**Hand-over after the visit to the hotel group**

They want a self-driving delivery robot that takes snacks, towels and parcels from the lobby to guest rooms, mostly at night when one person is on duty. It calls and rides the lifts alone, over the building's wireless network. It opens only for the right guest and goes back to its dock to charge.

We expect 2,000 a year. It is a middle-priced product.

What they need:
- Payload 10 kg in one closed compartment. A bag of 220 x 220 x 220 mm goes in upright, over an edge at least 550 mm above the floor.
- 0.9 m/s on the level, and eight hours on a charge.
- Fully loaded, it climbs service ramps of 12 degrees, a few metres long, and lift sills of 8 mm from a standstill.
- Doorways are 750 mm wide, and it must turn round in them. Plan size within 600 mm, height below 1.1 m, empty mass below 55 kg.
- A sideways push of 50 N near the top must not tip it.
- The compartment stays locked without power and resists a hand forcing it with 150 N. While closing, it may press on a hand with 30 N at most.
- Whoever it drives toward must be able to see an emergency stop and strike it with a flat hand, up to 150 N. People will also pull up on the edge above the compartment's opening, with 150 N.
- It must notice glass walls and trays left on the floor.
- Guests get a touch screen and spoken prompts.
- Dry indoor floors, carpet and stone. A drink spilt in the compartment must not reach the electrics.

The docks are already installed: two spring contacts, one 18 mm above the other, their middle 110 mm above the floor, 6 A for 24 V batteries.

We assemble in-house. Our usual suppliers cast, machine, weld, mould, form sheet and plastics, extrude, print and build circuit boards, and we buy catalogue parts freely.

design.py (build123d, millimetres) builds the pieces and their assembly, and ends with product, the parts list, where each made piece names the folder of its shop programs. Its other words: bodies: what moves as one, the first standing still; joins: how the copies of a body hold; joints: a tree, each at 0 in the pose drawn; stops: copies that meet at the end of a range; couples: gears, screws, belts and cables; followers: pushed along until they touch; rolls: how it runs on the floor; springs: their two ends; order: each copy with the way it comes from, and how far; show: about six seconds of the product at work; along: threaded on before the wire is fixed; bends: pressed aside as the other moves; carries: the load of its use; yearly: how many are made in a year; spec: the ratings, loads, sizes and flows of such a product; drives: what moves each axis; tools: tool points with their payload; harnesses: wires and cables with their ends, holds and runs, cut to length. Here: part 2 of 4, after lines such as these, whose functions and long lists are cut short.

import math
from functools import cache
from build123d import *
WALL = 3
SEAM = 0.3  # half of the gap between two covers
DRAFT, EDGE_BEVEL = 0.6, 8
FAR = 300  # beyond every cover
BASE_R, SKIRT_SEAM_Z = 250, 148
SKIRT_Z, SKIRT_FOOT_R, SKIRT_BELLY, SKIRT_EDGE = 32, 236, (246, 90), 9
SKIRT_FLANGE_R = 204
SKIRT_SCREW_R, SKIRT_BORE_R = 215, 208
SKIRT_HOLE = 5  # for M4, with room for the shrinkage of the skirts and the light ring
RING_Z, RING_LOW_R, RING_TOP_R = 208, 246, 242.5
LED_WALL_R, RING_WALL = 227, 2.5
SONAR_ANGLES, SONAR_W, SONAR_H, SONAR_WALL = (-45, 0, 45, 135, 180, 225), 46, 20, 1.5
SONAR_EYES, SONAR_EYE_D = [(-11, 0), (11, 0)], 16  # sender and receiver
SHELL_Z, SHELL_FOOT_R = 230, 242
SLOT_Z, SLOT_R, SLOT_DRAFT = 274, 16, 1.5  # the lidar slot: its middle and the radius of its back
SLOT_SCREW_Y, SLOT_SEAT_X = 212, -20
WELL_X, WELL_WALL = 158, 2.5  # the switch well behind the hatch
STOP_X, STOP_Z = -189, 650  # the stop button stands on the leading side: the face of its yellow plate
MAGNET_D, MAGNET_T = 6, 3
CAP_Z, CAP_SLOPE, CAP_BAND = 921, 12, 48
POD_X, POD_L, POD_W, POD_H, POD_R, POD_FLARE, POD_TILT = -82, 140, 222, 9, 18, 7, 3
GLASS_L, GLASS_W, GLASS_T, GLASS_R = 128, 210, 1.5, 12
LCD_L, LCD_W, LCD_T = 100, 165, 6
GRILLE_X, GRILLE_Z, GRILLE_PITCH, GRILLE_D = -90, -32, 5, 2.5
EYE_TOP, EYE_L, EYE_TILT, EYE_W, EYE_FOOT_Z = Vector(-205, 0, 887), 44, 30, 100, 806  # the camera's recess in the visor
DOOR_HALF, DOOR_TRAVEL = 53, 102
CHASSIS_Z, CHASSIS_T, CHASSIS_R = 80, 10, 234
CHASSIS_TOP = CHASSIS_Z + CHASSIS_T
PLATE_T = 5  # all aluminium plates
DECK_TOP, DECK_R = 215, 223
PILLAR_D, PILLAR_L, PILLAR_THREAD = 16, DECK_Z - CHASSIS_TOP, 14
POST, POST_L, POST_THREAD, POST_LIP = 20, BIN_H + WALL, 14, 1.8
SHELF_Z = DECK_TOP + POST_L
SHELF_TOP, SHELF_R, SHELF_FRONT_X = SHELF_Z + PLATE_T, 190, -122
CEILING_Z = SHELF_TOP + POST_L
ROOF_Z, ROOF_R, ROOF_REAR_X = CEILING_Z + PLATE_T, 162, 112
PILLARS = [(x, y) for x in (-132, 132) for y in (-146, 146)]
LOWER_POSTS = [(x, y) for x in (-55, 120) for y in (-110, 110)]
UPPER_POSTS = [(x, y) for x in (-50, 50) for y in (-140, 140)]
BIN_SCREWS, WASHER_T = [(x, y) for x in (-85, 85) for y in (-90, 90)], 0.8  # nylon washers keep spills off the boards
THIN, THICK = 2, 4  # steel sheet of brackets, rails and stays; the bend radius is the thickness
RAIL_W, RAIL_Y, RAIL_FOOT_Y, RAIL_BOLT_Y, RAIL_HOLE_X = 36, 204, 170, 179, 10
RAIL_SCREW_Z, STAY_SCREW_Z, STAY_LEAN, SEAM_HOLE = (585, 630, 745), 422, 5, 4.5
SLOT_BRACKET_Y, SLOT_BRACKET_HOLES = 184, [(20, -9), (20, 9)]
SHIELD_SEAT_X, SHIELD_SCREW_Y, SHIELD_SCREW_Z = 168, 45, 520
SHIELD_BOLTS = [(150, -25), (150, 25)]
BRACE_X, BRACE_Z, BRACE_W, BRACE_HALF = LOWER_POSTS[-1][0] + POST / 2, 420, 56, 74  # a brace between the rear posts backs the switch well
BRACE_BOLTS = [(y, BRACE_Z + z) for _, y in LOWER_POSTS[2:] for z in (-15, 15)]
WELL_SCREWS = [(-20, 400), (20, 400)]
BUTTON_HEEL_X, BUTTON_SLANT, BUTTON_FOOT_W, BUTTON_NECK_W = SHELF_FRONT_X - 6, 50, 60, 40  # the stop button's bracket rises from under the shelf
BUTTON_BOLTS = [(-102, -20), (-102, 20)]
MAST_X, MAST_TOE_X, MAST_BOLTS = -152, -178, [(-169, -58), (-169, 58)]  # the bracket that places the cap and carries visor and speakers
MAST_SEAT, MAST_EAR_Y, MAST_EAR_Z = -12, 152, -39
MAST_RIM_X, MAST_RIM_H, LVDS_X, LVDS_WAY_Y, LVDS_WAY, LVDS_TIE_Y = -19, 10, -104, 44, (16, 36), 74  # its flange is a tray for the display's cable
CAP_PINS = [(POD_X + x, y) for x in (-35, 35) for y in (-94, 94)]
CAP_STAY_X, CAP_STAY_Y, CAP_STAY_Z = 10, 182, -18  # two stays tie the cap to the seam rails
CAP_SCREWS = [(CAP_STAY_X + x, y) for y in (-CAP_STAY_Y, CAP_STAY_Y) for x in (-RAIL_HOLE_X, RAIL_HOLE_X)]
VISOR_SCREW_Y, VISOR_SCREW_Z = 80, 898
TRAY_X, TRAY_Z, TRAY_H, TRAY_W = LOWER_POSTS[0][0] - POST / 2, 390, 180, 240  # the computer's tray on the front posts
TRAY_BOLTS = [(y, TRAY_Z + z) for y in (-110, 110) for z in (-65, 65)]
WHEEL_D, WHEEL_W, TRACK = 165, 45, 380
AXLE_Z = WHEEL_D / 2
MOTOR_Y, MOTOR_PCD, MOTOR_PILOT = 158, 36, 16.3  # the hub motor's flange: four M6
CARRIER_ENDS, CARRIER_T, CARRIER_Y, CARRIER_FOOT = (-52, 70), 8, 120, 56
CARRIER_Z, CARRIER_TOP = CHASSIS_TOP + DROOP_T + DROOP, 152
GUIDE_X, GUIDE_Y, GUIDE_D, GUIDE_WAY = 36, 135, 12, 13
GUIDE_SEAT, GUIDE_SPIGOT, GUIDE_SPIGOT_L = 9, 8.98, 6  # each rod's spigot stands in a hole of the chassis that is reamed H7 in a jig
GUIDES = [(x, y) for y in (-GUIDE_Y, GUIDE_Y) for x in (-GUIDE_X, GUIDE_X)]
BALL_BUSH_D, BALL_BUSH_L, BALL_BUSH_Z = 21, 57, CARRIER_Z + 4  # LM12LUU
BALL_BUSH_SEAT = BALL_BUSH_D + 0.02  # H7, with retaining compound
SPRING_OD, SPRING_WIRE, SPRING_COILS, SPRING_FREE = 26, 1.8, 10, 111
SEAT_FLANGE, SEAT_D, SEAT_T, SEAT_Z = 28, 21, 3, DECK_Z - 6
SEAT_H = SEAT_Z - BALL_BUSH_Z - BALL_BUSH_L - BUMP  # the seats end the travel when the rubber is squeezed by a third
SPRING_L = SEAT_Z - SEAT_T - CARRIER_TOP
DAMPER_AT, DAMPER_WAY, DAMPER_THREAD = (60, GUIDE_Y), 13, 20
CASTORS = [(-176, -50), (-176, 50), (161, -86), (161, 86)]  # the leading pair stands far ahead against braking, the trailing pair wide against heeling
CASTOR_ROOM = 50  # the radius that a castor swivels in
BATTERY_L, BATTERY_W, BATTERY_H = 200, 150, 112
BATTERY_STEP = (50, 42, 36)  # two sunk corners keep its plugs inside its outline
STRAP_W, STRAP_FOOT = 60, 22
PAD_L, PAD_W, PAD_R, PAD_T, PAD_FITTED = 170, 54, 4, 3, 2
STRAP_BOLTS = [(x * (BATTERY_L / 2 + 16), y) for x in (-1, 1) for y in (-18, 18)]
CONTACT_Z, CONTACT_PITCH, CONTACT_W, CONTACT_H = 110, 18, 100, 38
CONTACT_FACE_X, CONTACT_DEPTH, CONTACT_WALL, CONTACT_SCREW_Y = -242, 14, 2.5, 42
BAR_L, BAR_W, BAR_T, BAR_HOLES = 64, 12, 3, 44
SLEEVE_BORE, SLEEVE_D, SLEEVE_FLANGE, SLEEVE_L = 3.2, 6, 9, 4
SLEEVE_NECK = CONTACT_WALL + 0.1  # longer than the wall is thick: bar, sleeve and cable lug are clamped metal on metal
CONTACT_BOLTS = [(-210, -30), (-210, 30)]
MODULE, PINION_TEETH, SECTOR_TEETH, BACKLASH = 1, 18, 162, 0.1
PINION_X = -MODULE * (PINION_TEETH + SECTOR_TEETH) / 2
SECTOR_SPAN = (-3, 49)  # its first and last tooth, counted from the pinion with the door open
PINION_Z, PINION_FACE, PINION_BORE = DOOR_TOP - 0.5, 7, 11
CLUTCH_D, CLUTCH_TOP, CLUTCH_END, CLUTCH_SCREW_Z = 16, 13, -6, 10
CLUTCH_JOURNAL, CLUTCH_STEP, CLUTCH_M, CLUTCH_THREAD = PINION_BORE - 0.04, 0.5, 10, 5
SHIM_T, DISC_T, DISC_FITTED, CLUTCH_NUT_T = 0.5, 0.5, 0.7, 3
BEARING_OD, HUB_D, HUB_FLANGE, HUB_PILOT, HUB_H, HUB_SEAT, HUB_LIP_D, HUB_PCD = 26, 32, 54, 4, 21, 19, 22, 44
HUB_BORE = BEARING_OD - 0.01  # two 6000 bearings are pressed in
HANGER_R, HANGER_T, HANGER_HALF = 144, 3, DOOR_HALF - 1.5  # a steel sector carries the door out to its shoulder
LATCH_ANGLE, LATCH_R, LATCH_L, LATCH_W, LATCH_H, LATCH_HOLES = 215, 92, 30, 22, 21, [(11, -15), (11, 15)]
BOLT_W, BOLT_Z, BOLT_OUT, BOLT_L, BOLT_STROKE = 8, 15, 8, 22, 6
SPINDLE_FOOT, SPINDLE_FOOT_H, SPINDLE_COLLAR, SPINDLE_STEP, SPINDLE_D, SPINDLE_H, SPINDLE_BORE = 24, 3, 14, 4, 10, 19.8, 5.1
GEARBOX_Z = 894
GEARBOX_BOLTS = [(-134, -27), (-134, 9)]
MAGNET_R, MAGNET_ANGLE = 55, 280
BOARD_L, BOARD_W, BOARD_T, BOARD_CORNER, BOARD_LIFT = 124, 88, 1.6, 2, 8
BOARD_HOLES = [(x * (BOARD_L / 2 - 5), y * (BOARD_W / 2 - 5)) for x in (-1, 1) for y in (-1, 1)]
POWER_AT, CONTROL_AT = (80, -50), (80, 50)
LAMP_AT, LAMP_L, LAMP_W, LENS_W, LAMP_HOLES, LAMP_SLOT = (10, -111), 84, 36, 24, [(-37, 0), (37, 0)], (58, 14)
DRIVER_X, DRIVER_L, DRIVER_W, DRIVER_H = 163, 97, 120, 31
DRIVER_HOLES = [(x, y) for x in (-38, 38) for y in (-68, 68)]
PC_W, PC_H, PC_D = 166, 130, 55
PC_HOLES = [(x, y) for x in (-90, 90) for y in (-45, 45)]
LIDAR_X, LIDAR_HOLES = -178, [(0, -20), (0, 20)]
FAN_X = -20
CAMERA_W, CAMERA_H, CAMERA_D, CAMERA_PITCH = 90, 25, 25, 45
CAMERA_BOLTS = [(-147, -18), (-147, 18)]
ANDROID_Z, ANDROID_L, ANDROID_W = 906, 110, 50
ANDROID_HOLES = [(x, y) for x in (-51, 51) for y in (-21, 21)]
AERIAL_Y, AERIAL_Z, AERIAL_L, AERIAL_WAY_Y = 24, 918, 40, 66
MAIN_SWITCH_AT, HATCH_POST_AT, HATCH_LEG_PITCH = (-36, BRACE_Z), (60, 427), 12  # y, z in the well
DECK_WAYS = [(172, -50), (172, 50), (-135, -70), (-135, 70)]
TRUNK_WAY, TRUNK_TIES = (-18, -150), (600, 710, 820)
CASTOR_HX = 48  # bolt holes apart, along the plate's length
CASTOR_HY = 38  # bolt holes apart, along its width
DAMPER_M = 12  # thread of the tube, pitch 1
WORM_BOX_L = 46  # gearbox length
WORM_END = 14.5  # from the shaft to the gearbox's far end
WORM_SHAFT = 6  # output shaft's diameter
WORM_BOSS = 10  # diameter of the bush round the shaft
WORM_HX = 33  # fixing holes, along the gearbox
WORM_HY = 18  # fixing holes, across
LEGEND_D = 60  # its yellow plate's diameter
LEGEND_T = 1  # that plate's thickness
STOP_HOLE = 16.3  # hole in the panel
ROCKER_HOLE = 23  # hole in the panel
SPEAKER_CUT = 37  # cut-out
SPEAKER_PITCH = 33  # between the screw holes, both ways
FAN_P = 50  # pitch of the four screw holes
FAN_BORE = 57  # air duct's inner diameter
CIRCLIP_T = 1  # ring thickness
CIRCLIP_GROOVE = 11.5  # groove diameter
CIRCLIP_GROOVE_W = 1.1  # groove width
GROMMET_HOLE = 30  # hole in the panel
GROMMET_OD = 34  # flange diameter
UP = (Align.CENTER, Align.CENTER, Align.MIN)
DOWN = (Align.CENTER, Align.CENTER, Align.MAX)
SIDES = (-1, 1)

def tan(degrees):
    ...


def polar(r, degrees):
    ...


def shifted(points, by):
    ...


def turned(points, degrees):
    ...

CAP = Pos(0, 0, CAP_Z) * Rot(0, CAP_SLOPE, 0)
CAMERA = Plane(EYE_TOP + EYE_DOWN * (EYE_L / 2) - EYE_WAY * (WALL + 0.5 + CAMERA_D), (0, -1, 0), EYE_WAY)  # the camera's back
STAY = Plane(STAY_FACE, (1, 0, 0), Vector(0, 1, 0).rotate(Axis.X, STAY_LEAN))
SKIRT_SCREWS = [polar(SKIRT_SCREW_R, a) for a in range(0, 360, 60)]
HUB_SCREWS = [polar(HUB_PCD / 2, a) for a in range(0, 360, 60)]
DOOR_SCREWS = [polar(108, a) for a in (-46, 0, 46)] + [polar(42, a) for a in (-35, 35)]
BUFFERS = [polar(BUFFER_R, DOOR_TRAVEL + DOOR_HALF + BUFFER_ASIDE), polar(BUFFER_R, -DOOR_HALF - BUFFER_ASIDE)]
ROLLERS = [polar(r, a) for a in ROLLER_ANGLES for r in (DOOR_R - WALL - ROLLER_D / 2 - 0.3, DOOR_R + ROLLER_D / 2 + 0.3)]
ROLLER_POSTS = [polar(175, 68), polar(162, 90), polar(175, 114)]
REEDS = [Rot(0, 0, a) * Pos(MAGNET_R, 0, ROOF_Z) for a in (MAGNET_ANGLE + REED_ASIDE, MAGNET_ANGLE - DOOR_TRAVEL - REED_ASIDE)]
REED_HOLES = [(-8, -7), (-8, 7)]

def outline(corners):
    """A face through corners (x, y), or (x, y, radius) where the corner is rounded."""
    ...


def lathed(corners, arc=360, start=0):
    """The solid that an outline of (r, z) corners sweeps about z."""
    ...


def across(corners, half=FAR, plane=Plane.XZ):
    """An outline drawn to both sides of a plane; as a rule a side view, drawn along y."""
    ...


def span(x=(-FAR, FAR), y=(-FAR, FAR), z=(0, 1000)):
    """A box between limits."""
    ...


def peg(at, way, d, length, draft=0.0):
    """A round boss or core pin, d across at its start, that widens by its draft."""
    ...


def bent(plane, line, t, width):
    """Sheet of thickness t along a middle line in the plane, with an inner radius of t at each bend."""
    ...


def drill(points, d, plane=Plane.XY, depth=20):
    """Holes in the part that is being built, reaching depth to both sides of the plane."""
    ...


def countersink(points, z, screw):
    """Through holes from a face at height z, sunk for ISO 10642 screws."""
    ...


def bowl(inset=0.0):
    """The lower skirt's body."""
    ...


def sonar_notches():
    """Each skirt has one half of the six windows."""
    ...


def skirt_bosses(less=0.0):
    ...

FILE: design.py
def contact_window(grow=0.0):
    with BuildPart() as window:
        with BuildSketch(Plane((-CHASSIS_R, 0, CONTACT_Z), (0, 1, 0), (-1, 0, 0))):
            RectangleRounded(CONTACT_W + 1 + grow, CONTACT_H + 1 + grow, 5)
        extrude(amount=FAR, taper=-1)
    return window.part


def make_lower_skirt():
    with BuildPart() as skirt:
        add(bowl())
        add(bowl(WALL), mode=Mode.SUBTRACT)
        add(span(z=(0, SKIRT_SEAM_Z - SEAM)), mode=Mode.INTERSECT)
        with BuildSketch(Plane.XY.offset(SKIRT_Z)):  # the opening for wheels and castors
            Circle(SKIRT_FLANGE_R)
            RectangleRounded(WHEEL_D + 3, TRACK + WHEEL_W + 8, 20)
            with Locations(*CASTORS):
                Circle(CASTOR_ROOM)
        extrude(amount=2 * WALL, mode=Mode.SUBTRACT)
        add(skirt_bosses())
        add([peg((*at, CHASSIS_Z - WALL), (0, 0, -1), 9, CHASSIS_Z, 1.5) for at in SKIRT_SCREWS], mode=Mode.SUBTRACT)
        drill(SKIRT_SCREWS, SKIRT_HOLE, Plane.XY.offset(CHASSIS_Z))
        add(sonar_notches(), mode=Mode.SUBTRACT)
        add(contact_window(), mode=Mode.SUBTRACT)
    return skirt.part


def collar(inset=0.0):
    """The upper skirt's body, with the step that carries the LED strip."""
    low, ledge, top = SKIRT_SEAM_Z, RING_Z - inset, DECK_TOP + WALL - inset
    with BuildPart() as solid:
        with BuildSketch(Plane.YZ):
            with BuildLine():
                SagittaArc((BASE_R - inset, low), (RING_LOW_R + 0.5 - inset, ledge), -0.6)
                Polyline((RING_LOW_R + 0.5 - inset, ledge), (LED_WALL_R - inset, ledge), (LED_WALL_R - inset - 0.1, top), (0, top), (0, low), (BASE_R - inset, low))
            make_face()
        revolve(axis=Axis.Z)
    return solid.part


LED_LEAD_ANGLE = 30  # the strip's leads come in through a notch here


def led_notch():
    return Rot(0, 0, LED_LEAD_ANGLE) * across([(-5, RING_Z - WALL - 1), (5, RING_Z - WALL - 1), (5.5, SHELL_Z), (-5.5, SHELL_Z)], 16, Plane.YZ.offset(LED_WALL_R - 14))


def make_upper_skirt():
    with BuildPart() as skirt:
        add(collar())
        add(collar(WALL), mode=Mode.SUBTRACT)
        add(span(z=(SKIRT_SEAM_Z + SEAM, SHELL_Z)), mode=Mode.INTERSECT)
        drill([(0, 0)], 2 * SKIRT_BORE_R, Plane.XY.offset(DECK_TOP))
        drill(SKIRT_SCREWS, SKIRT_HOLE, Plane.XY.offset(DECK_TOP))
        add(led_notch(), mode=Mode.SUBTRACT)
        add(sonar_notches(), mode=Mode.SUBTRACT)
    return skirt.part


RING_SEAT_Z = DECK_TOP + WALL
RING_UNDERSIDE = [(SKIRT_BORE_R, RING_SEAT_Z), (LED_WALL_R - 3, RING_SEAT_Z), (LED_WALL_R - 2, SHELL_Z - RING_WALL), (RING_TOP_R - RING_WALL + 0.4, SHELL_Z - RING_WALL), (RING_LOW_R - RING_WALL, RING_Z + SEAM)]


def make_light_ring():
    lip, flange = SHELL_FOOT_R - WALL - 0.4, RING_SEAT_Z + RING_WALL  # the lip centres the shells
    top = [(RING_LOW_R, RING_Z + SEAM), (RING_TOP_R, SHELL_Z), (lip, SHELL_Z), (lip - 1, SHELL_Z + 4), (lip - 2.2, SHELL_Z + 4), (lip - 2.4, SHELL_Z),
           (LED_WALL_R - 2 - RING_WALL, SHELL_Z), (LED_WALL_R - 3 - RING_WALL, flange), (SKIRT_BORE_R, flange)]
    with BuildPart() as ring:
        add(lathed(RING_UNDERSIDE + top, 179.9, -89.95))
        drill(SKIRT_SCREWS, SKIRT_HOLE, Plane.XY.offset(DECK_TOP))
    return ring.part


SONAR_DEEP = 6.5  # the window is a cup, with a flange behind the skirts


def make_sonar_window():
    with BuildPart() as window:
        with BuildSketch(Plane.XY.offset(-SONAR_DEEP)):
            SlotOverall(SONAR_W, SONAR_H)
        extrude(amount=SONAR_DEEP, taper=1)
        chamfer(window.edges().group_by(Axis.Z)[-1], 0.5)
        with BuildSketch(Plane.XY.offset(-SONAR_DEEP)):
            SlotOverall(SONAR_W + 5, SONAR_H + 5)
        extrude(amount=SONAR_WALL)
        with BuildSketch(Plane.XY.offset(-SONAR_WALL)):
            SlotOverall(SONAR_W - 2 * SONAR_WALL, SONAR_H - 2 * SONAR_WALL)
        extrude(amount=-SONAR_DEEP, taper=-1, mode=Mode.SUBTRACT)
        with BuildSketch(Plane.XY.offset(-SONAR_WALL)):  # a wall between sender and receiver
            Rectangle(SONAR_WALL, SONAR_H - SONAR_WALL)
        extrude(amount=SONAR_DEEP - SONAR_WALL - 0.2, dir=(0, 0, -1), taper=1)
        drill(SONAR_EYES, SONAR_EYE_D + 0.6)
    return window.part


# ---------------------------------------------------------------- frame and running gear
CASTOR_SCREWS = [(x + a * CASTOR_HX / 2, y + b * CASTOR_HY / 2) for x, y in CASTORS for a in SIDES for b in SIDES]
BUMP_STOPS = [(0, s * GUIDE_Y) for s in SIDES]
DRIVER_SCREWS = shifted(DRIVER_HOLES, (DRIVER_X, 0))
BOARD_SCREWS = shifted(BOARD_HOLES, POWER_AT) + shifted(BOARD_HOLES, CONTROL_AT)
FAN_SCREWS = [(FAN_X + a * FAN_P / 2, b * FAN_P / 2) for a in SIDES for b in SIDES]
LIDAR_SCREWS = shifted(LIDAR_HOLES, (LIDAR_X, 0))
SLOT_BRACKET_SCREWS = [p for s in SIDES for p in shifted(SLOT_BRACKET_HOLES, (SLOT_SEAT_X, s * SLOT_BRACKET_Y))]
RAIL_BOLTS = [(a * RAIL_HOLE_X, b * RAIL_BOLT_Y) for a in SIDES for b in SIDES]
LAMP_SCREWS = shifted(LAMP_HOLES, LAMP_AT)
REED_SCREWS = [tuple((reed * Pos(p)).position)[:2] for reed in REEDS for p in REED_HOLES]
LATCH_SCREWS = turned(shifted(LATCH_HOLES, (LATCH_R, 0)), LATCH_ANGLE)
MOTOR_HOLES = [polar(MOTOR_PCD / 2, a) for a in range(45, 360, 90)]
GEARBOX = Plane((PINION_X, 0, GEARBOX_Z), (0, 1, 0), (0, 0, -1))
GEARBOX_HOLES = [(WORM_END - WORM_BOX_L / 2 + a * WORM_HX / 2, b * WORM_HY / 2) for a in SIDES for b in SIDES]
CAMERA_HOLES = [(s * CAMERA_PITCH / 2, 0) for s in SIDES]
COMPUTER = Plane((TRAY_X, 0, TRAY_Z), (0, 1, 0), (1, 0, 0))
ANDROID = Plane((MAST_X + BOARD_LIFT, 0, ANDROID_Z), (0, 1, 0), (1, 0, 0))
SPEAKERS = [Plane(CAP * Plane((GRILLE_X, s * MAST_EAR_Y, MAST_EAR_Z), (0, 0, s), (0, s, 0)).location) for s in SIDES]
SPEAKER_HOLES = [(a * SPEAKER_PITCH / 2, b * SPEAKER_PITCH / 2) for a in SIDES for b in SIDES]
CONTACT = Plane((CONTACT_FACE_X, 0, CONTACT_Z), (0, -1, 0), (-1, 0, 0))
BAR_SCREWS = [(a * BAR_HOLES / 2, b * CONTACT_PITCH / 2) for a in SIDES for b in SIDES]
BLOCK_SCREWS = [(s * CONTACT_SCREW_Y, 0) for s in SIDES]


def make_chassis():
    with BuildPart() as plate:
        with BuildSketch():
            Circle(CHASSIS_R)
            x, y = CARRIER_ENDS[1] + 4, MOTOR_Y - CARRIER_T - 3
            half = [(90, FAR), (90, 162, 8), (x, 162, 4), (x, y, 4), (22, y, 4), (22, 94, 12)]  # room for wheel, carrier and motor lead
            bay = outline(half + [(-c[0], *c[1:]) for c in half[::-1]])
            add([bay, Rot(0, 0, 180) * bay], mode=Mode.SUBTRACT)
            RectangleRounded(BATTERY_L + 4 * THIN + 2, BATTERY_W + 2 * THICK + 3, 6, mode=Mode.SUBTRACT)
        extrude(amount=CHASSIS_T)
        drill(PILLARS, 6.6)
        with Locations(*[(*at, CHASSIS_T) for at in GUIDES]):
            CounterSinkHole(GUIDE_SEAT / 2, GUIDE_SEAT / 2 + 0.3, counter_sink_angle=90)
        drill(CASTOR_SCREWS, 6)
        drill(STRAP_BOLTS, 5)
        drill(SKIRT_SCREWS + DRIVER_SCREWS + CONTACT_BOLTS, 4)
        drill(LIDAR_SCREWS, 10)  # a driver reaches the lidar's screws through these
    return plate.part


def make_deck():
    with BuildPart() as plate:
        with BuildSketch():
            Circle(DECK_R)
            with Locations(polar(DECK_R, LED_LEAD_ANGLE)):
                SlotOverall(70, 12, rotation=LED_LEAD_ANGLE, mode=Mode.SUBTRACT)
        extrude(amount=PLATE_T)
        drill([(FAN_X, 0)], FAN_BORE)
        drill(DECK_WAYS, GROMMET_HOLE)
        drill(PILLARS + GUIDES, 6.6)
        drill(LOWER_POSTS, 5.5)
        drill(LIDAR_SCREWS, 3.4)
        drill(BUMP_STOPS, 6)
        drill(SKIRT_SCREWS + FAN_SCREWS + SLOT_BRACKET_SCREWS, 4)
        drill(BOARD_SCREWS, 3)
    return plate.part


def make_shelf():
    with BuildPart() as plate:
        with BuildSketch() as plan:
            Circle(SHELF_R)
            with Locations((SHELF_FRONT_X, 0)):
                Rectangle(FAR, 2 * FAR, align=(Align.MAX, Align.CENTER), mode=Mode.SUBTRACT)
            fillet(plan.vertices().group_by(Axis.X)[0], 15)
        extrude(amount=PLATE_T)
        drill([TRUNK_WAY], GROMMET_HOLE)
        drill(UPPER_POSTS, 5.5)
        drill(RAIL_BOLTS, 4.5)
        drill(BIN_SCREWS + SHIELD_BOLTS + BUTTON_BOLTS + ROLLER_POSTS, 4)
        countersink(LOWER_POSTS, PLATE_T, 5)
    return plate.part


def make_top_plate():
    toe_out, toe_in = MAST_BOLTS[1][1] + 8, MAST_BOLTS[1][1] - 8
    with BuildPart() as plate:
        with BuildSketch():
            Circle(ROOF_R)
            add(outline([(-100, -toe_out), (-100, toe_out), (MAST_TOE_X, toe_out, 4), (MAST_TOE_X, -toe_out, 4)]))
            with Locations(TRUNK_WAY):
                Circle(GROMMET_OD / 2 + 5)
            add(outline([(MAST_X - 1, -toe_in, 3), (MAST_X - 1, toe_in, 3), (-FAR, toe_in), (-FAR, -toe_in)]), mode=Mode.SUBTRACT)
            with Locations((ROOF_REAR_X, 0)):
                Rectangle(FAR, 2 * FAR, align=(Align.MIN, Align.CENTER), mode=Mode.SUBTRACT)
            with Locations(LAMP_AT):
                RectangleRounded(*LAMP_SLOT, 3, mode=Mode.SUBTRACT)
        extrude(amount=PLATE_T)
        drill([TRUNK_WAY], GROMMET_HOLE)
        drill([(0, 0)], SPINDLE_BORE)
        drill(LAMP_SCREWS, 4.2)
        drill(BUFFERS + GEARBOX_BOLTS + CAMERA_BOLTS + MAST_BOLTS, 4)
        drill(REED_SCREWS + LATCH_SCREWS, 3)
        countersink(UPPER_POSTS, PLATE_T, 5)
    return plate.part


def make_roller_plate():
    with BuildPart() as plate:
        with BuildSketch() as plan:
            Circle(RAIL_Y - 0.5)
            add(outline([(-112, 152), (112, 152), (112, RAIL_Y - THICK - 3), (-112, RAIL_Y - THICK - 3)]), mode=Mode.INTERSECT)
            fillet(plan.vertices(), 4)
        extrude(amount=PLATE_T)
        drill(ROLLER_POSTS, 4.5)
        drill(ROLLERS, 3)
    return plate.part


def end_holes(foot=0):
    """M6 in both ends of what stands between chassis and deck."""
    return [peg((0, 0, z), (0, 0, way), d, depth) for z, way in ((foot, 1), (PILLAR_L, -1)) for d, depth in ((6, PILLAR_THREAD), (5, PILLAR_THREAD + 3))]


def make_pillar():
    with BuildPart() as pillar:
        Cylinder(PILLAR_D / 2, PILLAR_L, align=UP)
        chamfer(pillar.edges().filter_by(GeomType.CIRCLE), 0.5)
        add(end_holes(), mode=Mode.SUBTRACT)
    return pillar.part


def post_section():
    """The 20 x 20 profile with slots of 6."""
    lip = POST / 2 - POST_LIP
    half = [(POST, 3.1), (lip, 3.1), (lip, 5.5, 0.5), (6.6, 5.5, 0.5), (4, 2.9, 0.5)]
    slot = outline(half + [(c[0], -c[1], *c[2:]) for c in half[::-1]])
    with BuildSketch() as section:
        RectangleRounded(POST, POST, 1.5)
        add([Rot(0, 0, a) * slot for a in range(0, 360, 90)], mode=Mode.SUBTRACT)
        Circle(2.1, mode=Mode.SUBTRACT)
    return section.sketch


def make_post():
    with BuildPart() as post:
        extrude(post_section(), POST_L)
        drill([(0, 0, 0), (0, 0, POST_L)], 5, depth=POST_THREAD)
    return post.part


def carrier_section():
    """The extruded profile: a leg for the motor, and a block for the ball bushes."""
    leg = MOTOR_Y - CARRIER_T
    return outline([(MOTOR_Y, CARRIER_FOOT, 1), (MOTOR_Y, CARRIER_TOP, 2), (CARRIER_Y, CARRIER_TOP, 2), (CARRIER_Y, CARRIER_Z, 2), (leg, CARRIER_Z, 2), (leg, CARRIER_FOOT, 1)])


MOTOR_FACE = Plane((0, MOTOR_Y, AXLE_Z), (1, 0, 0), (0, 1, 0))


def make_wheel_carrier():
    with BuildPart() as carrier:
        extrude(Plane.YZ.offset(CARRIER_ENDS[0]) * carrier_section(), CARRIER_ENDS[1] - CARRIER_ENDS[0], dir=(1, 0, 0))
        drill(MOTOR_HOLES, 6.6, MOTOR_FACE)
        drill([(0, 0)], MOTOR_PILOT, MOTOR_FACE)
        drill(GUIDES[2:], GUIDE_WAY, Plane.XY.offset(CARRIER_Z))
        with Locations(*[(*at, CARRIER_TOP) for at in GUIDES[2:]]):
            CounterSinkHole(BALL_BUSH_SEAT / 2, BALL_BUSH_D / 2 + 0.5, CARRIER_TOP - BALL_BUSH_Z, 90)
        with Locations(*[(*at, BALL_BUSH_Z) for at in GUIDES[2:]]):  # the bushes stop on the drill's cone
            Cone(0, BALL_BUSH_SEAT / 2, BALL_BUSH_SEAT / 2 / tan(59), align=DOWN, mode=Mode.SUBTRACT)
        with Locations((*DAMPER_AT, CARRIER_TOP - DAMPER_THREAD)):  # M12 x 1 for the damper, drilled free from below
            Cylinder(DAMPER_M / 2, DAMPER_THREAD, align=UP, mode=Mode.SUBTRACT)
            Cone(DAMPER_WAY / 2, 0, DAMPER_WAY / 2 / tan(59), align=UP, mode=Mode.SUBTRACT)
            Cylinder(DAMPER_WAY / 2, CARRIER_TOP - CARRIER_Z, align=DOWN, mode=Mode.SUBTRACT)
    return carrier.part


GUIDE_GROOVE_Z = SEAT_Z + CIRCLIP_T - CIRCLIP_GROOVE_W - CHASSIS_TOP


def make_guide_rod():
    with BuildPart() as rod:
        Cylinder(GUIDE_D / 2, PILLAR_L, align=UP)
        Cylinder(GUIDE_SPIGOT / 2, GUIDE_SPIGOT_L, align=DOWN)
        rims = rod.edges().filter_by(GeomType.CIRCLE).sort_by(Axis.Z)
        chamfer([rims[0], rims[-1]], 0.5)
        with BuildSketch(Plane.XY.offset(GUIDE_GROOVE_Z)):
            Circle(GUIDE_D)
            Circle(CIRCLIP_GROOVE / 2, mode=Mode.SUBTRACT)
        extrude(amount=CIRCLIP_GROOVE_W, mode=Mode.SUBTRACT)
        add(end_holes(-GUIDE_SPIGOT_L), mode=Mode.SUBTRACT)
    return rod.part


def make_spring_seat():
    r = SEAT_D / 2
    with BuildPart() as seat:
        add(lathed([(0, 0), (SEAT_FLANGE / 2, 0), (SEAT_FLANGE / 2 - 0.1, SEAT_T), (r, SEAT_T, 0.5), (r - 0.3, SEAT_H, 1), (r - SEAT_T + 0.3, SEAT_H, 0.5), (r - SEAT_T, SEAT_T, 1), (0, SEAT_T)]))
        drill([(0, 0)], GUIDE_D + 0.3)
    return seat.part


def make_spring():
    with BuildPart() as spring:
        Cylinder(SPRING_OD / 2, SPRING_L, align=UP)
        Hole(SPRING_OD / 2 - SPRING_WIRE)
    return spring.part


def make_battery_tray():
    half = BATTERY_W / 2 + 0.5 + THICK / 2
    with BuildPart() as tray:
        add(bent(Plane.YZ, [(-half, 40), (-half, THICK / 2), (half, THICK / 2), (half, 40)], THICK, BATTERY_L - 4))
        with BuildSketch():
            RectangleRounded(BATTERY_L + 2 * (STRAP_FOOT + THIN), STRAP_W, 4)
        extrude(amount=THICK)
        drill(STRAP_BOLTS, 5.5)
    return tray.part


def make_battery_strap():
    x, foot, top = BATTERY_L / 2 + 0.3 + THIN / 2, THIN / 2, THIN / 2 + BATTERY_H + PAD_FITTED
    with BuildPart() as strap:
        add(bent(Plane.XZ, [(-x - STRAP_FOOT, foot), (-x, foot), (-x, top), (x, top), (x, foot), (x + STRAP_FOOT, foot)], THIN, STRAP_W))
        drill(STRAP_BOLTS, 6.2)
    return strap.part


def make_battery_pad():
    with BuildPart() as pad:
        with BuildSketch():
            RectangleRounded(PAD_L, PAD_W, PAD_R)
        extrude(amount=PAD_T)
    return pad.part


def make_contact_bracket():
    x = CONTACT_FACE_X + CONTACT_DEPTH + THIN / 2
    with BuildPart() as bracket:
        add(bent(Plane.XZ, [(x, CONTACT_Z + 12), (x, CHASSIS_TOP + THIN / 2), (CONTACT_BOLTS[0][0] + 8, CHASSIS_TOP + THIN / 2)], THIN, CONTACT_W))
        add(across([(-34, CHASSIS_TOP + 9, 2), (34, CHASSIS_TOP + 9, 2), (34, FAR), (-34, FAR)], FAR, Plane.YZ), mode=Mode.SUBTRACT)
        drill(CONTACT_BOLTS, 4.5, Plane.XY.offset(CHASSIS_TOP))
        drill(BLOCK_SCREWS, 3.9, CONTACT)
    return bracket.part

def make_contact_block():
    with BuildPart() as block:
        with BuildSketch(Plane.XY.offset(-CONTACT_DEPTH)):
            RectangleRounded(CONTACT_W, CONTACT_H, 5)
        extrude(amount=CONTACT_DEPTH, taper=1)
        fillet(block.edges().group_by(Axis.Z)[-1], 1.5)
        with BuildSketch(Plane.XY.offset(-CONTACT_DEPTH)):
            RectangleRounded(CONTACT_W - 2 * CONTACT_WALL, CONTACT_H - 2 * CONTACT_WALL, 2.5)
        extrude(amount=CONTACT_DEPTH - CONTACT_WALL, taper=1, mode=Mode.SUBTRACT)
        for at in BLOCK_SCREWS:
            add(peg((*at, -CONTACT_DEPTH), (0, 0, 1), 7, CONTACT_DEPTH - 2, DRAFT))
            add(peg((*at, -CONTACT_DEPTH), (0, 0, 1), 2.9, CONTACT_DEPTH - CONTACT_WALL, -DRAFT), mode=Mode.SUBTRACT)
        drill(BAR_SCREWS, SLEEVE_D + 0.2)
    return block.part


def make_contact_sleeve():
    with BuildPart() as sleeve:
        Cylinder(SLEEVE_FLANGE / 2, SLEEVE_L - SLEEVE_NECK, align=UP)
        Cylinder(SLEEVE_D / 2, SLEEVE_L, align=UP)
        chamfer(sleeve.edges().group_by(Axis.Z)[-1], 0.3)
        Hole(SLEEVE_BORE / 2)
    return sleeve.part


def make_contact_bar():
    with BuildPart() as bar:
        with BuildSketch():
            SlotOverall(BAR_L, BAR_W)
        extrude(amount=BAR_T)
        countersink([(s * BAR_HOLES / 2, 0) for s in SIDES], BAR_T, 3)
    return bar.part


def make_seam_rail():
    foot, y = SHELF_TOP + THICK / 2, RAIL_Y - THICK / 2
    with BuildPart() as rail:
        add(bent(Plane.YZ, [(RAIL_FOOT_Y, foot), (y, foot), (y, RAIL_SCREW_Z[-1] + 12)], THICK, RAIL_W))
        drill(RAIL_BOLTS, 4.5, Plane.XY.offset(SHELF_TOP))
        for z, d in zip(RAIL_SCREW_Z, (4, 4, 4.8)):  # the top screws go on into the cap's stay
            drill([(s * RAIL_HOLE_X, z) for s in SIDES], d, Plane.XZ.offset(-RAIL_Y))
    return rail.part


def make_seam_stay():
    foot, end = SHELF_Z - THICK / 2, STAY.from_local_coords((0, 10, -THICK / 2))
    with BuildPart() as stay:
        add(bent(Plane.YZ, [(RAIL_FOOT_Y, foot), (end.Y - (foot - end.Z) * tan(STAY_LEAN), foot), (end.Y, end.Z)], THICK, RAIL_W))
        drill(RAIL_BOLTS, 4, Plane.XY.offset(SHELF_Z))
        drill([(s * RAIL_HOLE_X, 0) for s in SIDES], 4, STAY)
    return stay.part


@cache
def make_right_cap_stay():
    y, top, foot = RAIL_Y - 1.5 * THICK, CAP_STAY_Z - THICK / 2, RAIL_SCREW_Z[-1] - 10
    knee = [(CAP * Pos(CAP_STAY_X + s * RAIL_W / 2, 0, top - 30)).position for s in SIDES]
    with BuildPart() as stay:
        add(CAP * bent(Plane.YZ.offset(CAP_STAY_X), [(CAP_STAY_Y - 8, top), (y, top), (y, top - 30)], THICK, RAIL_W))
        add(across([*[(p.X, p.Z) for p in knee], (RAIL_W / 2, foot), (-RAIL_W / 2, foot)], THICK / 2, Plane.XZ.offset(-y)))
        add(bent(Plane.YZ, [(y, foot), (y, foot - 6), (y - 2, foot - 28)], THICK, RAIL_W))  # a lead-in for the rail's top
        drill(CAP_SCREWS, 4.8, Plane(CAP).offset(top))
        drill([(s * RAIL_HOLE_X, RAIL_SCREW_Z[-1]) for s in SIDES], 4, Plane.XZ.offset(-y))
    return stay.part


def make_left_cap_stay():
    with BuildPart() as stay:
        mirror(make_right_cap_stay(), about=Plane.XZ)
    return stay.part


def make_slot_bracket():
    high, reach = SLOT_Z - DECK_TOP, SLOT_SCREW_Y - SLOT_BRACKET_Y
    with BuildPart() as bracket:
        add(bent(Plane.XZ, [(28, THICK / 2), (THICK / 2, THICK / 2), (THICK / 2, high)], THICK, 32))
        with BuildSketch(Plane.YZ):  # a head with two holes serves both sides
            with Locations((0, high)):
                SlotCenterToCenter(2 * reach, 13)
        extrude(amount=THICK)
        drill(SLOT_BRACKET_HOLES, 4.5)
        drill([(s * reach, high) for s in SIDES], 4, Plane.YZ)
    return bracket.part


def make_shield_bracket():
    x, foot = SHIELD_SEAT_X - THICK / 2, SHELF_Z - THICK / 2
    with BuildPart() as bracket:
        add(bent(Plane.XZ, [(SHIELD_BOLTS[0][0] - 9, foot), (x, foot), (x, SHIELD_SCREW_Z - 9)], THICK, 2 * SHIELD_SCREW_Y + 18))
        drill(SHIELD_BOLTS, 4.5, Plane.XY.offset(SHELF_Z))
        drill([(s * SHIELD_SCREW_Y, SHIELD_SCREW_Z) for s in SIDES], 4.8, Plane.YZ.offset(x))
    return bracket.part


def make_stop_brace():
    """It lies behind the floor of the switch well, and leads a push on main switch, hatch or shield into the posts."""
    foot, face = BRACE_X + THICK / 2, WELL_X - WELL_WALL - THICK / 2
    half = [(face, BRACE_HALF), (foot, BRACE_HALF + face - foot), (foot, LOWER_POSTS[-1][1] + POST / 2)]
    with BuildPart() as brace:
        add(bent(Plane.XY.offset(BRACE_Z), [(x, -y) for x, y in half[::-1]] + half, THICK, BRACE_W))
        drill(BRACE_BOLTS, 5.5, Plane.YZ.offset(foot), THICK)
        for points, d in (([MAIN_SWITCH_AT], ROCKER_HOLE + 4), (WELL_SCREWS, 4)):
            drill(points, d, Plane.YZ.offset(face), THICK)
    return brace.part


def make_button_bracket():
    """It carries the stop button free of the front shell, and leads a blow into the shelf. Its neck clears the open door's tail."""
    x, foot = STOP_X + LEGEND_T + THICK / 2, SHELF_Z - THICK / 2
    toe, heel, knee = (BUTTON_BOLTS[0][0] + 8, foot), (BUTTON_HEEL_X, foot), (x, foot + (BUTTON_HEEL_X - x) * tan(BUTTON_SLANT))
    slant = Plane(Pos(BUTTON_HEEL_X, 0, foot) * Rot(0, BUTTON_SLANT, 0) * Pos(-15, 0))
    half = [(0, BUTTON_FOOT_W / 2), (-60, BUTTON_NECK_W / 2)]
    with BuildPart() as bracket:
        add(bent(Plane.XZ, [toe, heel, knee, (x, STOP_Z)], THICK, BUTTON_NECK_W))
        add(bent(Plane.XZ, [toe, heel, (slant.origin.X, slant.origin.Z)], THICK, BUTTON_FOOT_W))
        add(across(half + [(u, -v) for u, v in half[::-1]], THICK / 2, slant))
        with BuildSketch(Plane.YZ.offset(x)):
            with Locations((0, STOP_Z)):
                Circle(LEGEND_D / 2)
        extrude(amount=THICK / 2, both=True)
        drill([(0, STOP_Z)], STOP_HOLE, Plane.YZ.offset(x))
        drill(BUTTON_BOLTS, 4.5, Plane.XY.offset(SHELF_Z))
    return bracket.part


def make_computer_tray():
    with BuildPart() as tray:
        with BuildSketch():
            RectangleRounded(TRAY_W, TRAY_H, 8)
        extrude(amount=-PLATE_T)
        drill(shifted(TRAY_BOLTS, (0, -TRAY_Z)), 5.5)
        drill(PC_HOLES, 4)
    return tray.part


def make_cap_bracket():
    x, foot, middle = MAST_X + THIN / 2, ROOF_Z + THIN / 2, MAST_SEAT - THIN / 2
    end, rim = ((CAP * Pos(MAST_RIM_X, 0, z)).position for z in (middle, MAST_SEAT + MAST_RIM_H))
    ear, width, toe = MAST_EAR_Y - THIN / 2, 2 * VISOR_SCREW_Y + 18, MAST_BOLTS[1][1]
    flange = Plane(CAP * Pos(POD_X, 0, MAST_SEAT))
    with BuildPart() as bracket:
        add(bent(Plane.XZ, [(MAST_TOE_X, foot), (x, foot), (x, end.Z + (end.X - x) * tan(CAP_SLOPE)), (end.X, end.Z), (rim.X, rim.Z)], THIN, width))
        with BuildSketch(flange):
            RectangleRounded(90, 2 * CAP_PINS[-1][1] + 20, 5)
        extrude(amount=-THIN)
        add(CAP * bent(Plane.YZ.offset(GRILLE_X), [(-ear, MAST_EAR_Z - 22), (-ear, middle), (ear, middle), (ear, MAST_EAR_Z - 22)], THIN, 44))
        with BuildSketch(flange):  # the display's cable comes up through here; flange and rim keep its slack from the door drive
            with Locations((LVDS_X - POD_X, LVDS_WAY_Y)):
                RectangleRounded(*LVDS_WAY, 6)
        extrude(amount=-THIN, mode=Mode.SUBTRACT)
        with BuildSketch(Plane.YZ.offset(x + THIN)):  # two toes remain; the open door passes beside them
            with Locations((0, ROOF_Z)):
                RectangleRounded(2 * toe - 16, 14, 2)
            with Locations(*[(s * (toe + 28), ROOF_Z) for s in SIDES]):
                RectangleRounded(40, 32, 4)
        extrude(amount=MAST_TOE_X - x - THIN, mode=Mode.SUBTRACT)
        drill(MAST_BOLTS, 4.5, Plane.XY.offset(ROOF_Z))
        drill([(s * VISOR_SCREW_Y, VISOR_SCREW_Z) for s in SIDES], 4.8, Plane.YZ.offset(x))
        drill([(s * AERIAL_WAY_Y, AERIAL_Z) for s in SIDES], 12, Plane.YZ.offset(x))
        drill(ANDROID_HOLES, 4.2, ANDROID, BOARD_LIFT)
        drill(CAP_PINS, 5.8, Plane(CAP))
        for speaker in SPEAKERS:
            drill([(0, 0)], SPEAKER_CUT, speaker, 5)
            drill(SPEAKER_HOLES, 4.2, speaker, 5)
    return bracket.part


def make_camera_bracket():
    foot, end = CEILING_Z - THIN / 2, CAMERA.from_local_coords((0, 9, -THIN / 2))
    with BuildPart() as bracket:
        add(bent(Plane.XZ, [(CAMERA_BOLTS[0][0] + 7, foot), (end.X + (end.Z - foot) * tan(EYE_TILT), foot), (end.X, end.Z)], THIN, CAMERA_PITCH + 15))
        drill(CAMERA_BOLTS, 4.5, Plane.XY.offset(CEILING_Z))
        drill(CAMERA_HOLES, 3.4, CAMERA)
    return bracket.part


def make_lamp_lens():
    with BuildPart() as lens:
        with BuildSketch():
            RectangleRounded(LAMP_L, LENS_W, 6)
        extrude(amount=-THIN)
    return lens.part


def bare_board(length, width, holes):
    with BuildPart() as board:
        with BuildSketch():
            RectangleRounded(length, width, BOARD_CORNER)
        extrude(amount=BOARD_T)
        drill(holes, 3.2)
    return board.part


def make_power_board():
    return bare_board(BOARD_L, BOARD_W, BOARD_HOLES)


def make_control_board():
    return bare_board(BOARD_L, BOARD_W, BOARD_HOLES)


def make_lamp_board():
    return bare_board(LAMP_L, LAMP_W, LAMP_HOLES)


# ---------------------------------------------------------------- door drive
def teeth_line(count):
    """The involute teeth of a wheel, of 20 degrees, in the line that is being built."""
    pitch = MODULE * count / 2
    base, root, tip = pitch * math.cos(math.radians(20)), pitch - 1.25 * MODULE, pitch + MODULE

    def roll(r):
        angle = math.acos(min(base / r, 1))
        return math.tan(angle) - angle

    def flank(r, middle, side):
        return polar(r, middle + side * math.degrees((math.pi * MODULE / 2 - BACKLASH) / (2 * pitch) + roll(pitch) - roll(r)))

    radii = (max(base, root), pitch, tip)
    for a in (k * 360 / count for k in range(count)):
        for side in SIDES:
            ThreePointArc(*[flank(r, a, side) for r in radii])
            if base > root:
                Line(flank(root, a, side), flank(base, a, side))
        Line(flank(tip, a, -1), flank(tip, a, 1))
        Line(flank(root, a, 1), flank(root, a + 360 / count, -1))


SECTOR_MAGNET = polar(MAGNET_R, MAGNET_ANGLE - 180)


def sector_blank():
    pitch, tip = 360 / SECTOR_TEETH, MODULE * (SECTOR_TEETH / 2 + 1)
    with BuildPart() as blank:
        with BuildSketch():
            with BuildLine():
                rim = CenterArc((0, 0), tip, (SECTOR_SPAN[0] - 0.5) * pitch, (SECTOR_SPAN[1] - SECTOR_SPAN[0] + 1) * pitch)
                Polyline(rim @ 1, (0, 0), rim @ 0)
            make_face()
            Circle(HUB_FLANGE / 2)
        extrude(amount=PLATE_T)
        drill([(0, 0)], HUB_D + 0.2)
        drill(turned(HUB_SCREWS, DOOR_TRAVEL - 180), 3.4)
        drill([SECTOR_MAGNET], 6.2)
    return blank.part


def make_gear_sector():
    with BuildPart() as sector:
        with BuildSketch():
            with BuildLine():
                teeth_line(SECTOR_TEETH)
            make_face()
        extrude(amount=PLATE_T)
        add(sector_blank(), mode=Mode.INTERSECT)
    return sector.part


def make_pinion():
    with BuildPart() as pinion:
        with BuildSketch():
            with BuildLine():
                teeth_line(PINION_TEETH)
            make_face()
        extrude(amount=PINION_FACE)
        drill([(0, 0)], PINION_BORE)
    return pinion.part


def make_clutch_hub():
    with BuildPart() as hub:
        for d, low, high in ((CLUTCH_M, CLUTCH_END, CLUTCH_STEP), (CLUTCH_JOURNAL, CLUTCH_STEP, PINION_FACE), (CLUTCH_D, PINION_FACE, CLUTCH_TOP)):  # M10 x 1, journal, collar
            with Locations((0, 0, low)):
                Cylinder(d / 2, high - low, align=UP)
        rims = hub.edges().filter_by(GeomType.CIRCLE).sort_by(Axis.Z)
        chamfer([rims[0], rims[-1]], 0.5)
        drill([(0, 0)], WORM_SHAFT)
        add(peg((0, 0, CLUTCH_SCREW_Z), (1, 0, 0), 3, CLUTCH_D), mode=Mode.SUBTRACT)
    return hub.part


def make_door_hub():
    with BuildPart() as hub:
        Cylinder(HUB_D / 2, HUB_H, align=UP)
        with Locations((0, 0, HUB_PILOT)):
            Cylinder(HUB_FLANGE / 2, WALL, align=UP)
        chamfer(hub.edges().group_by(Axis.Z)[-1], 0.5)
        Cylinder(HUB_BORE / 2, HUB_SEAT, align=UP, mode=Mode.SUBTRACT)
        chamfer(hub.edges().group_by(Axis.Z)[0], 0.5)
        Hole(HUB_LIP_D / 2)
        drill(HUB_SCREWS, 3.4)
    return hub.part


def make_door_hanger():
    with BuildPart() as hanger:
        with BuildSketch() as plan:
            with BuildLine():
                rim = CenterArc((0, 0), HANGER_R, -HANGER_HALF, 2 * HANGER_HALF)
                Polyline(rim @ 1, (0, 0), rim @ 0)
            make_face()
            fillet(plan.vertices().group_by(Axis.X)[-1], 4)
            Circle(HUB_FLANGE / 2)
        extrude(amount=HANGER_T)
        drill([(0, 0)], HUB_D + 0.2)
        drill([polar(100, s * 23) for s in SIDES], 50)
        drill(HUB_SCREWS + DOOR_SCREWS, 3)
    return hanger.part


def make_latch_arm():
    """Its ramp pushes the bolt back as the door shuts; the bolt then drops behind its square face."""
    tip, face = LATCH_R - BOLT_OUT + BOLT_STROKE - 1.5, -BOLT_W / 2 - 0.5
    with BuildPart() as arm:
        with BuildSketch():
            Circle(HUB_FLANGE / 2)
            add(outline([(0, -24), (tip - 10, -24, 5), (tip, face - 5, 2), (tip, face, 0.5), (tip - 12, face, 3), (0, 24)]))
        extrude(amount=THICK)
        drill([(0, 0)], HUB_D + 0.2)
        drill(turned(HUB_SCREWS, -LATCH_ANGLE), 3.4)
    return arm.part


def make_door_spindle():
    with BuildPart() as spindle:
        for d, high in ((SPINDLE_FOOT, SPINDLE_FOOT_H), (SPINDLE_COLLAR, SPINDLE_STEP), (SPINDLE_D, SPINDLE_H)):
            Cylinder(d / 2, high, align=UP)
        chamfer(spindle.edges().group_by(Axis.Z)[-1], 0.5)
        Hole(SPINDLE_BORE / 2)
    return spindle.part


def make_gearbox_bracket():
    foot, top, x = ROOF_Z + THIN / 2, GEARBOX_Z - THIN / 2, GEARBOX_BOLTS[0][0] + 15
    middle = (GEARBOX_BOLTS[0][1] + GEARBOX_BOLTS[1][1]) / 2
    with BuildPart() as bracket:
        add(bent(Plane.XZ.offset(-middle), [(x - 22, foot), (x, foot), (x, top), (PINION_X + 17, top)], THIN, 54))
        drill(GEARBOX_BOLTS, 5.2, Plane.XY.offset(ROOF_Z))  # wide, to set the backlash
        drill(GEARBOX_HOLES, 3.4, GEARBOX)
        drill([(0, 0)], WORM_BOSS + 0.4, GEARBOX)
    return bracket.part


# ---------------------------------------------------------------- bought parts
HEADS = {("ISO7380", 4): (7.6, 2.2), ("ISO7380", 5): (9.5, 2.75), ("ISO7380", 6): (10.5, 3.3), ("ISO4762", 6): (10, 6), ("ISO7045", 3): (5.6, 2.4), ("TAPPING", 3.5): (6.6, 2.9), ("TAPPING", 4.2): (8, 3.5)}
WASHER_M5, WASHER_M6 = (5.3, 10, 1), (6.4, 17, 3)  # ISO 7089 and DIN 7349
WHEEL_Y = TRACK / 2 - MOTOR_Y  # the tyre's middle, from the motor's flange

# Sockets of the bought units: the mouth's middle, the way out, the way along the pins, and the opening
DRIVER_SOCKETS = {"power": ((9, -35, DRIVER_H), (0, 0, 1), (1, 0, 0), (11, 6)), "can": ((9, 35, DRIVER_H), (0, 0, 1), (1, 0, 0), (15.5, 6.5)),
                  **{f"phases {s}": ((-12, s * DRIVER_W / 2, 22), (0, s, 0), (1, 0, 0), (12.5, 9)) for s in SIDES},
                  **{f"encoder {s}": ((18, s * DRIVER_W / 2, 22), (0, s, 0), (1, 0, 0), (20.5, 6.5)) for s in SIDES}}
PC_SOCKETS = {"power": ((-60, -PC_H / 2, 25), (0, -1, 0), (1, 0, 0), (11, 8.5)), "ethernet": ((-10, -PC_H / 2, 20), (0, -1, 0), (1, 0, 0), (11.8, 6.9)),
              "serial": ((45, -PC_H / 2, 25), (0, -1, 0), (1, 0, 0), (12.5, 7.2)), "usb": ((35, PC_H / 2, 25), (0, 1, 0), (1, 0, 0), (12.5, 5.1)),
              "network": ((-55, PC_H / 2, 25), (0, 1, 0), (1, 0, 0), (11.8, 6.9))}
BATTERY_SOCKETS = {name: ((72, y, BATTERY_H - BATTERY_STEP[2]), (0, 0, 1), (0, 1, 0), size) for name, y, size in (("power", -56, (16, 8.7)), ("data", 54, (10.5, 6.5)))}
ANDROID_SOCKETS = {"trunk": ((-36, -12, 8), (0, 0, 1), (1, 0, 0), (10.3, 5)), "display": ((12, 8, 6), (0, 0, 1), (1, 0, 0), (19.3, 4.7)), "network": ((-35, 12, 6), (0, 0, 1), (1, 0, 0), (6.8, 4.7)),
                   "speaker -1": ((-42, 0, 8), (0, 0, 1), (1, 0, 0), (6.3, 5)), "speaker 1": ((42, 0, 8), (0, 0, 1), (1, 0, 0), (6.3, 5))}
SONAR_SOCKET = ((0, 0, -15), (0, 0, -1), (1, 0, 0), (8.3, 5))


def sockets(table, depth):
    for at, out, row, size in table:
        with Locations(Plane(at, row, out)):
            Box(*size, depth, align=DOWN, mode=Mode.SUBTRACT)


def make_screw(standard, d, length):
    with BuildPart() as screw:
        Cylinder(d / 2, length, align=DOWN)
        chamfer(screw.edges().group_by(Axis.Z)[0], 0.1 * d)
        head, high = HEADS.get((standard, d), (0, 0))
        if head:
            Cylinder(head / 2, high, align=UP)
            fillet(screw.edges().group_by(Axis.Z)[-1], {"ISO7380": 0.85, "ISO4762": 0.1}.get(standard, 0.5) * high)
        if standard == "ISO10642":
            Cone(d / 2, 1.12 * d, 0.62 * d, align=DOWN)
        with BuildSketch(Plane.XY.offset(high)):
            if standard in ("ISO7045", "TAPPING"):
                Rectangle(0.9 * d, 0.2 * d)
                Rectangle(0.2 * d, 0.9 * d)
            else:
                RegularPolygon({"ISO4762": 0.42, "ISO4026": 0.25}.get(standard, 0.32) * d, 6, major_radius=False)
        extrude(amount=-0.35 * d, mode=Mode.SUBTRACT)
    return screw.part


def make_nut(d, flats, high, collar=0.0):
    with BuildPart() as nut:
        with BuildSketch():
            RegularPolygon(flats / 2, 6, major_radius=False)
        extrude(amount=high)
        if collar:
            with Locations((0, 0, high)):
                Cone(0.47 * flats, 0.4 * flats, collar, align=UP)
        Hole(d / 2)
    return nut.part


def make_sleeve(bore, outside, high):
    with BuildPart() as sleeve:
        Cylinder(outside / 2, high, align=UP)
        Hole(bore / 2)
    return sleeve.part


def make_standoff(d, flats, high):
    with BuildPart() as standoff:
        with BuildSketch():
            RegularPolygon(flats / 2, 6, major_radius=False)
        extrude(amount=high)
        Cylinder(d / 2, 2 * d, align=DOWN)
        drill([(0, 0, high)], d, depth=2 * d)
    return standoff.part


def make_clinch_nut():
    with BuildPart() as nut:
        Cylinder(3.15, 1.5, align=UP)
        Cylinder(2.1, 0.9, align=DOWN)
        Hole(1.5)
    return nut.part


def make_slot_nut():
    with BuildPart() as nut:
        half = [(2.9, 0.9), (2.9, 0), (5, 0), (5, -1.4), (2.8, -3.6)]
        add(across(half + [(-x, y) for x, y in half[::-1]], 5))
        Hole(2.5)
    return nut.part


def make_magnet():
    with BuildPart() as magnet:
        Cylinder(MAGNET_D / 2, MAGNET_T, align=UP)
    return magnet.part


def make_buffer(d, high, stud, stud_l):
    with BuildPart() as buffer:
        Cylinder(d / 2, high, align=UP)
        fillet(buffer.edges().group_by(Axis.Z)[-1], 1)
        Cylinder(stud / 2, stud_l, align=DOWN)
    return buffer.part


def make_bearing_outer(race, outside, width):
    with BuildPart() as ring:
        Cylinder(outside / 2, width, align=UP)
        chamfer(ring.edges().filter_by(GeomType.CIRCLE), 0.02 * outside)
        Hole(race / 2 + 0.04)
        drill([(0, 0, 0), (0, 0, width)], 0.85 * outside, depth=0.3)
    return ring.part


def make_bearing_inner(bore, race, width):
    with BuildPart() as ring:
        Cylinder(race / 2, width, align=UP)
        Hole(bore / 2)
        chamfer(ring.edges(Select.LAST).filter_by(GeomType.CIRCLE), 0.04 * bore)
    return ring.part


def make_ball_bush():
    with BuildPart() as bush:
        Cylinder(BALL_BUSH_D / 2, BALL_BUSH_L, align=UP)
        chamfer(bush.edges().filter_by(GeomType.CIRCLE), 0.4)
        drill([(0, 0, 0), (0, 0, BALL_BUSH_L)], 17.4, depth=0.6)  # the seals lie a little inside the sleeve
        Hole(GUIDE_D / 2 + 0.02)
    return bush.part


def make_disc_spring():
    with BuildPart() as disc:
        add(lathed([(5.1, 0), (10, DISC_FITTED - DISC_T), (10, DISC_FITTED), (5.1, DISC_T)]))
    return disc.part


def make_latch_case():
    with BuildPart() as case:
        with Locations((LATCH_L / 2, 0)):
            Box(LATCH_L, LATCH_W, LATCH_H, align=UP)
        with Locations((LATCH_HOLES[0][0], 0)):
            Box(14, LATCH_W + 16, 1.5, align=UP)
        with Locations((0, 0, BOLT_Z)):
            Box(2 * (BOLT_L - BOLT_OUT + BOLT_STROKE), BOLT_W + 0.2, BOLT_W + 0.2, mode=Mode.SUBTRACT)
        drill(LATCH_HOLES, 3.4)
    return case.part


def make_latch_bolt():
    with BuildPart() as bolt:
        with Locations((BOLT_L / 2 - BOLT_OUT, 0, BOLT_Z)):
            Box(BOLT_L, BOLT_W, BOLT_W)
        chamfer(bolt.edges().filter_by(Axis.Z).group_by(Axis.X)[0].sort_by(Axis.Y)[-1], 3)
    return bolt.part


def make_tie_mount():
    with BuildPart() as mount:
        Box(19, 19, 1.5, align=UP)
        Box(9, 8, 4.5, align=UP)
        with Locations((0, 0, 1.5)):
            Box(5, 8, 1.6, align=UP, mode=Mode.SUBTRACT)
    return mount.part


def make_hub_motor_stator():
    with BuildPart() as stator:
        Cylinder(25, 8.5, align=UP)
        Cylinder(8, 3, align=DOWN)  # pilot; the leads come out through it
        Cylinder(7.5, WHEEL_Y + 17, align=UP)
        with BuildSketch(Plane.XY.offset(WHEEL_Y)):
            Circle(52.5)
            with PolarLocations(46, 27):
                Rectangle(18, 4, mode=Mode.SUBTRACT)
        extrude(amount=12, both=True)
        with Locations((0, 0, WHEEL_Y)):
            Cylinder(11, 27.8)
        drill(MOTOR_HOLES, 6, depth=8.5)
    return stator.part


def make_hub_motor_rotor():
    with BuildPart() as rotor:
        with Locations((0, 0, WHEEL_Y)):
            Cylinder(62, WHEEL_W - 3)
        fillet(rotor.edges().filter_by(GeomType.CIRCLE), 2)
        with Locations((0, 0, WHEEL_Y)):
            Cylinder(53, 28, mode=Mode.SUBTRACT)
        Cylinder(7.55, WHEEL_Y + 18, align=UP, mode=Mode.SUBTRACT)
        drill([polar(38, a) for a in range(0, 360, 60)], 24, Plane.XY.offset(WHEEL_Y + WHEEL_W / 2), 4)
    return rotor.part


def make_hub_motor_tyre():
    low, high = WHEEL_Y - WHEEL_W / 2, WHEEL_Y + WHEEL_W / 2
    with BuildPart() as tyre:
        add(lathed([(62, low), (WHEEL_D / 2, low, 10), (WHEEL_D / 2, high, 10), (62, high)]))
    return tyre.part


def make_battery():
    with BuildPart() as pack:
        Box(BATTERY_L, BATTERY_W, BATTERY_H, align=UP)
        fillet(pack.edges(), 5)
        with Locations(*[(BATTERY_L / 2, s * BATTERY_W / 2, BATTERY_H) for s in SIDES]):
            Box(*[2 * size for size in BATTERY_STEP], mode=Mode.SUBTRACT)
        sockets(BATTERY_SOCKETS.values(), 8)
        with Locations(BATTERY_SOCKETS["power"][0]):  # the XT60's female core, which the plug's shroud goes over
            Box(6.2, 13.5, 8, align=DOWN)
    return pack.part


def make_motor_driver():
    with BuildPart() as driver:
        Box(DRIVER_L, DRIVER_W + 30, 3, align=UP)
        Box(DRIVER_L, DRIVER_W, DRIVER_H, align=UP)
        with Locations((0, 0, DRIVER_H)):
            with GridLocations(0, 7, 1, 7):
                Box(DRIVER_L, 4, 8, mode=Mode.SUBTRACT)
        drill(DRIVER_HOLES, 4.5)
        sockets(DRIVER_SOCKETS.values(), 8)
    return driver.part


def make_computer():
    with BuildPart() as computer:
        Box(PC_W + 28, PC_H, 3, align=UP)
        Box(PC_W, PC_H, PC_D, align=UP)
        with Locations((0, 0, PC_D)):
            with GridLocations(9, 0, 18, 1):
                Box(6, PC_H, 26, mode=Mode.SUBTRACT)
        drill(PC_HOLES, 4.5)
        sockets(PC_SOCKETS.values(), 14)
    return computer.part


def make_lidar():
    with BuildPart() as lidar:
        with BuildSketch():
            RectangleRounded(50, 50, 5)
        extrude(amount=35)
        add(lathed([(0, 35), (19, 35), (22, 58), (22, 70, 4), (0, 70)]))
        drill(LIDAR_HOLES, 3, depth=6)
    return lidar.part


def make_depth_camera():
    with BuildPart() as camera:
        with BuildSketch():
            SlotOverall(CAMERA_W, CAMERA_H)
        extrude(amount=CAMERA_D)
        drill([(x, 0, CAMERA_D) for x in (-32, -17, 8, 32)], 9, depth=1)
        drill(CAMERA_HOLES, 3, depth=5)
    return camera.part


def make_sonar():
    with BuildPart() as sonar:
        with BuildSketch(Plane.XY.offset(-SONAR_DEEP)):
            SlotOverall(SONAR_W + 3, SONAR_H + 3)
        extrude(amount=SONAR_SOCKET[0][2] + SONAR_DEEP)
        add([peg((*at, -SONAR_DEEP), (0, 0, 1), SONAR_EYE_D, SONAR_DEEP) for at in SONAR_EYES])
        drill(SONAR_EYES, SONAR_EYE_D - 3, depth=0.4)  # their gauze lies a little sunk
        sockets([SONAR_SOCKET], 5)
    return sonar.part


def make_led_strip():
    low, high = RING_Z + 1, RING_Z + 9
    with BuildPart() as strip:
        add(lathed([(LED_WALL_R, low), (LED_WALL_R + 0.6, low), (LED_WALL_R + 0.6, high), (LED_WALL_R, high)], 358, LED_LEAD_ANGLE - 1))
        with Locations((0, 0, (low + high) / 2)):
            with PolarLocations(LED_WALL_R + 1.2, 72, LED_LEAD_ANGLE):
                Box(1.6, 5, 5)
    return strip.part


LIT_L, LIT_W = 86, 154
LCD_SOCKET = ((LVDS_X - POD_X, 16, -GLASS_T - LCD_T - 3), (0, -1, 0), (1, 0, 0), (19.3, 4.7))  # it lies on the back, and faces sideways


def make_touch_glass():
    with BuildPart() as glass:
        with BuildSketch():
            RectangleRounded(GLASS_L, GLASS_W, GLASS_R)
            Rectangle(LIT_L, LIT_W, mode=Mode.SUBTRACT)
        extrude(amount=-GLASS_T)
    return glass.part


def make_display():
    with BuildPart() as display:
        Box(LIT_L, LIT_W, GLASS_T, align=DOWN)
        with Locations((0, 0, -GLASS_T)):
            Box(LCD_L, LCD_W, LCD_T, align=DOWN)
        with Locations(LCD_SOCKET[0]):
            Box(24, 14, 6, align=(Align.CENTER, Align.MIN, Align.CENTER))
        sockets([LCD_SOCKET], 4.4)
    return display.part


def make_screen_board():
    with BuildPart() as board:
        Box(ANDROID_L, ANDROID_W, BOARD_T, align=UP)
        with Locations((-14, 4, 0)):
            Box(22, 22, 6, align=UP)  # processor under its heat sink
        with Locations((18, -12, 0)):
            Box(30, 20, 4, align=UP)  # 4G modem
        for (x, y, high), _, _, (w, h) in ANDROID_SOCKETS.values():
            with Locations((x, y, 0)):
                Box(w + 1.6, h + 1.6, high, align=UP)
        sockets(ANDROID_SOCKETS.values(), 4.4)
        drill(ANDROID_HOLES, 3.2)
    return board.part


def make_aerial():
    with BuildPart() as aerial:
        Box(AERIAL_L, 16, 9, align=UP)
        fillet(aerial.edges().group_by(Axis.Z)[-1], 1.5)
    return aerial.part


def make_reed_switch():
    with BuildPart() as reed:
        Box(7, 23, 6, align=UP)
        with Locations((-6, 0, 0)):
            Box(12, 23, 1.5, align=UP)
        drill(REED_HOLES, 3.2)
    return reed.part
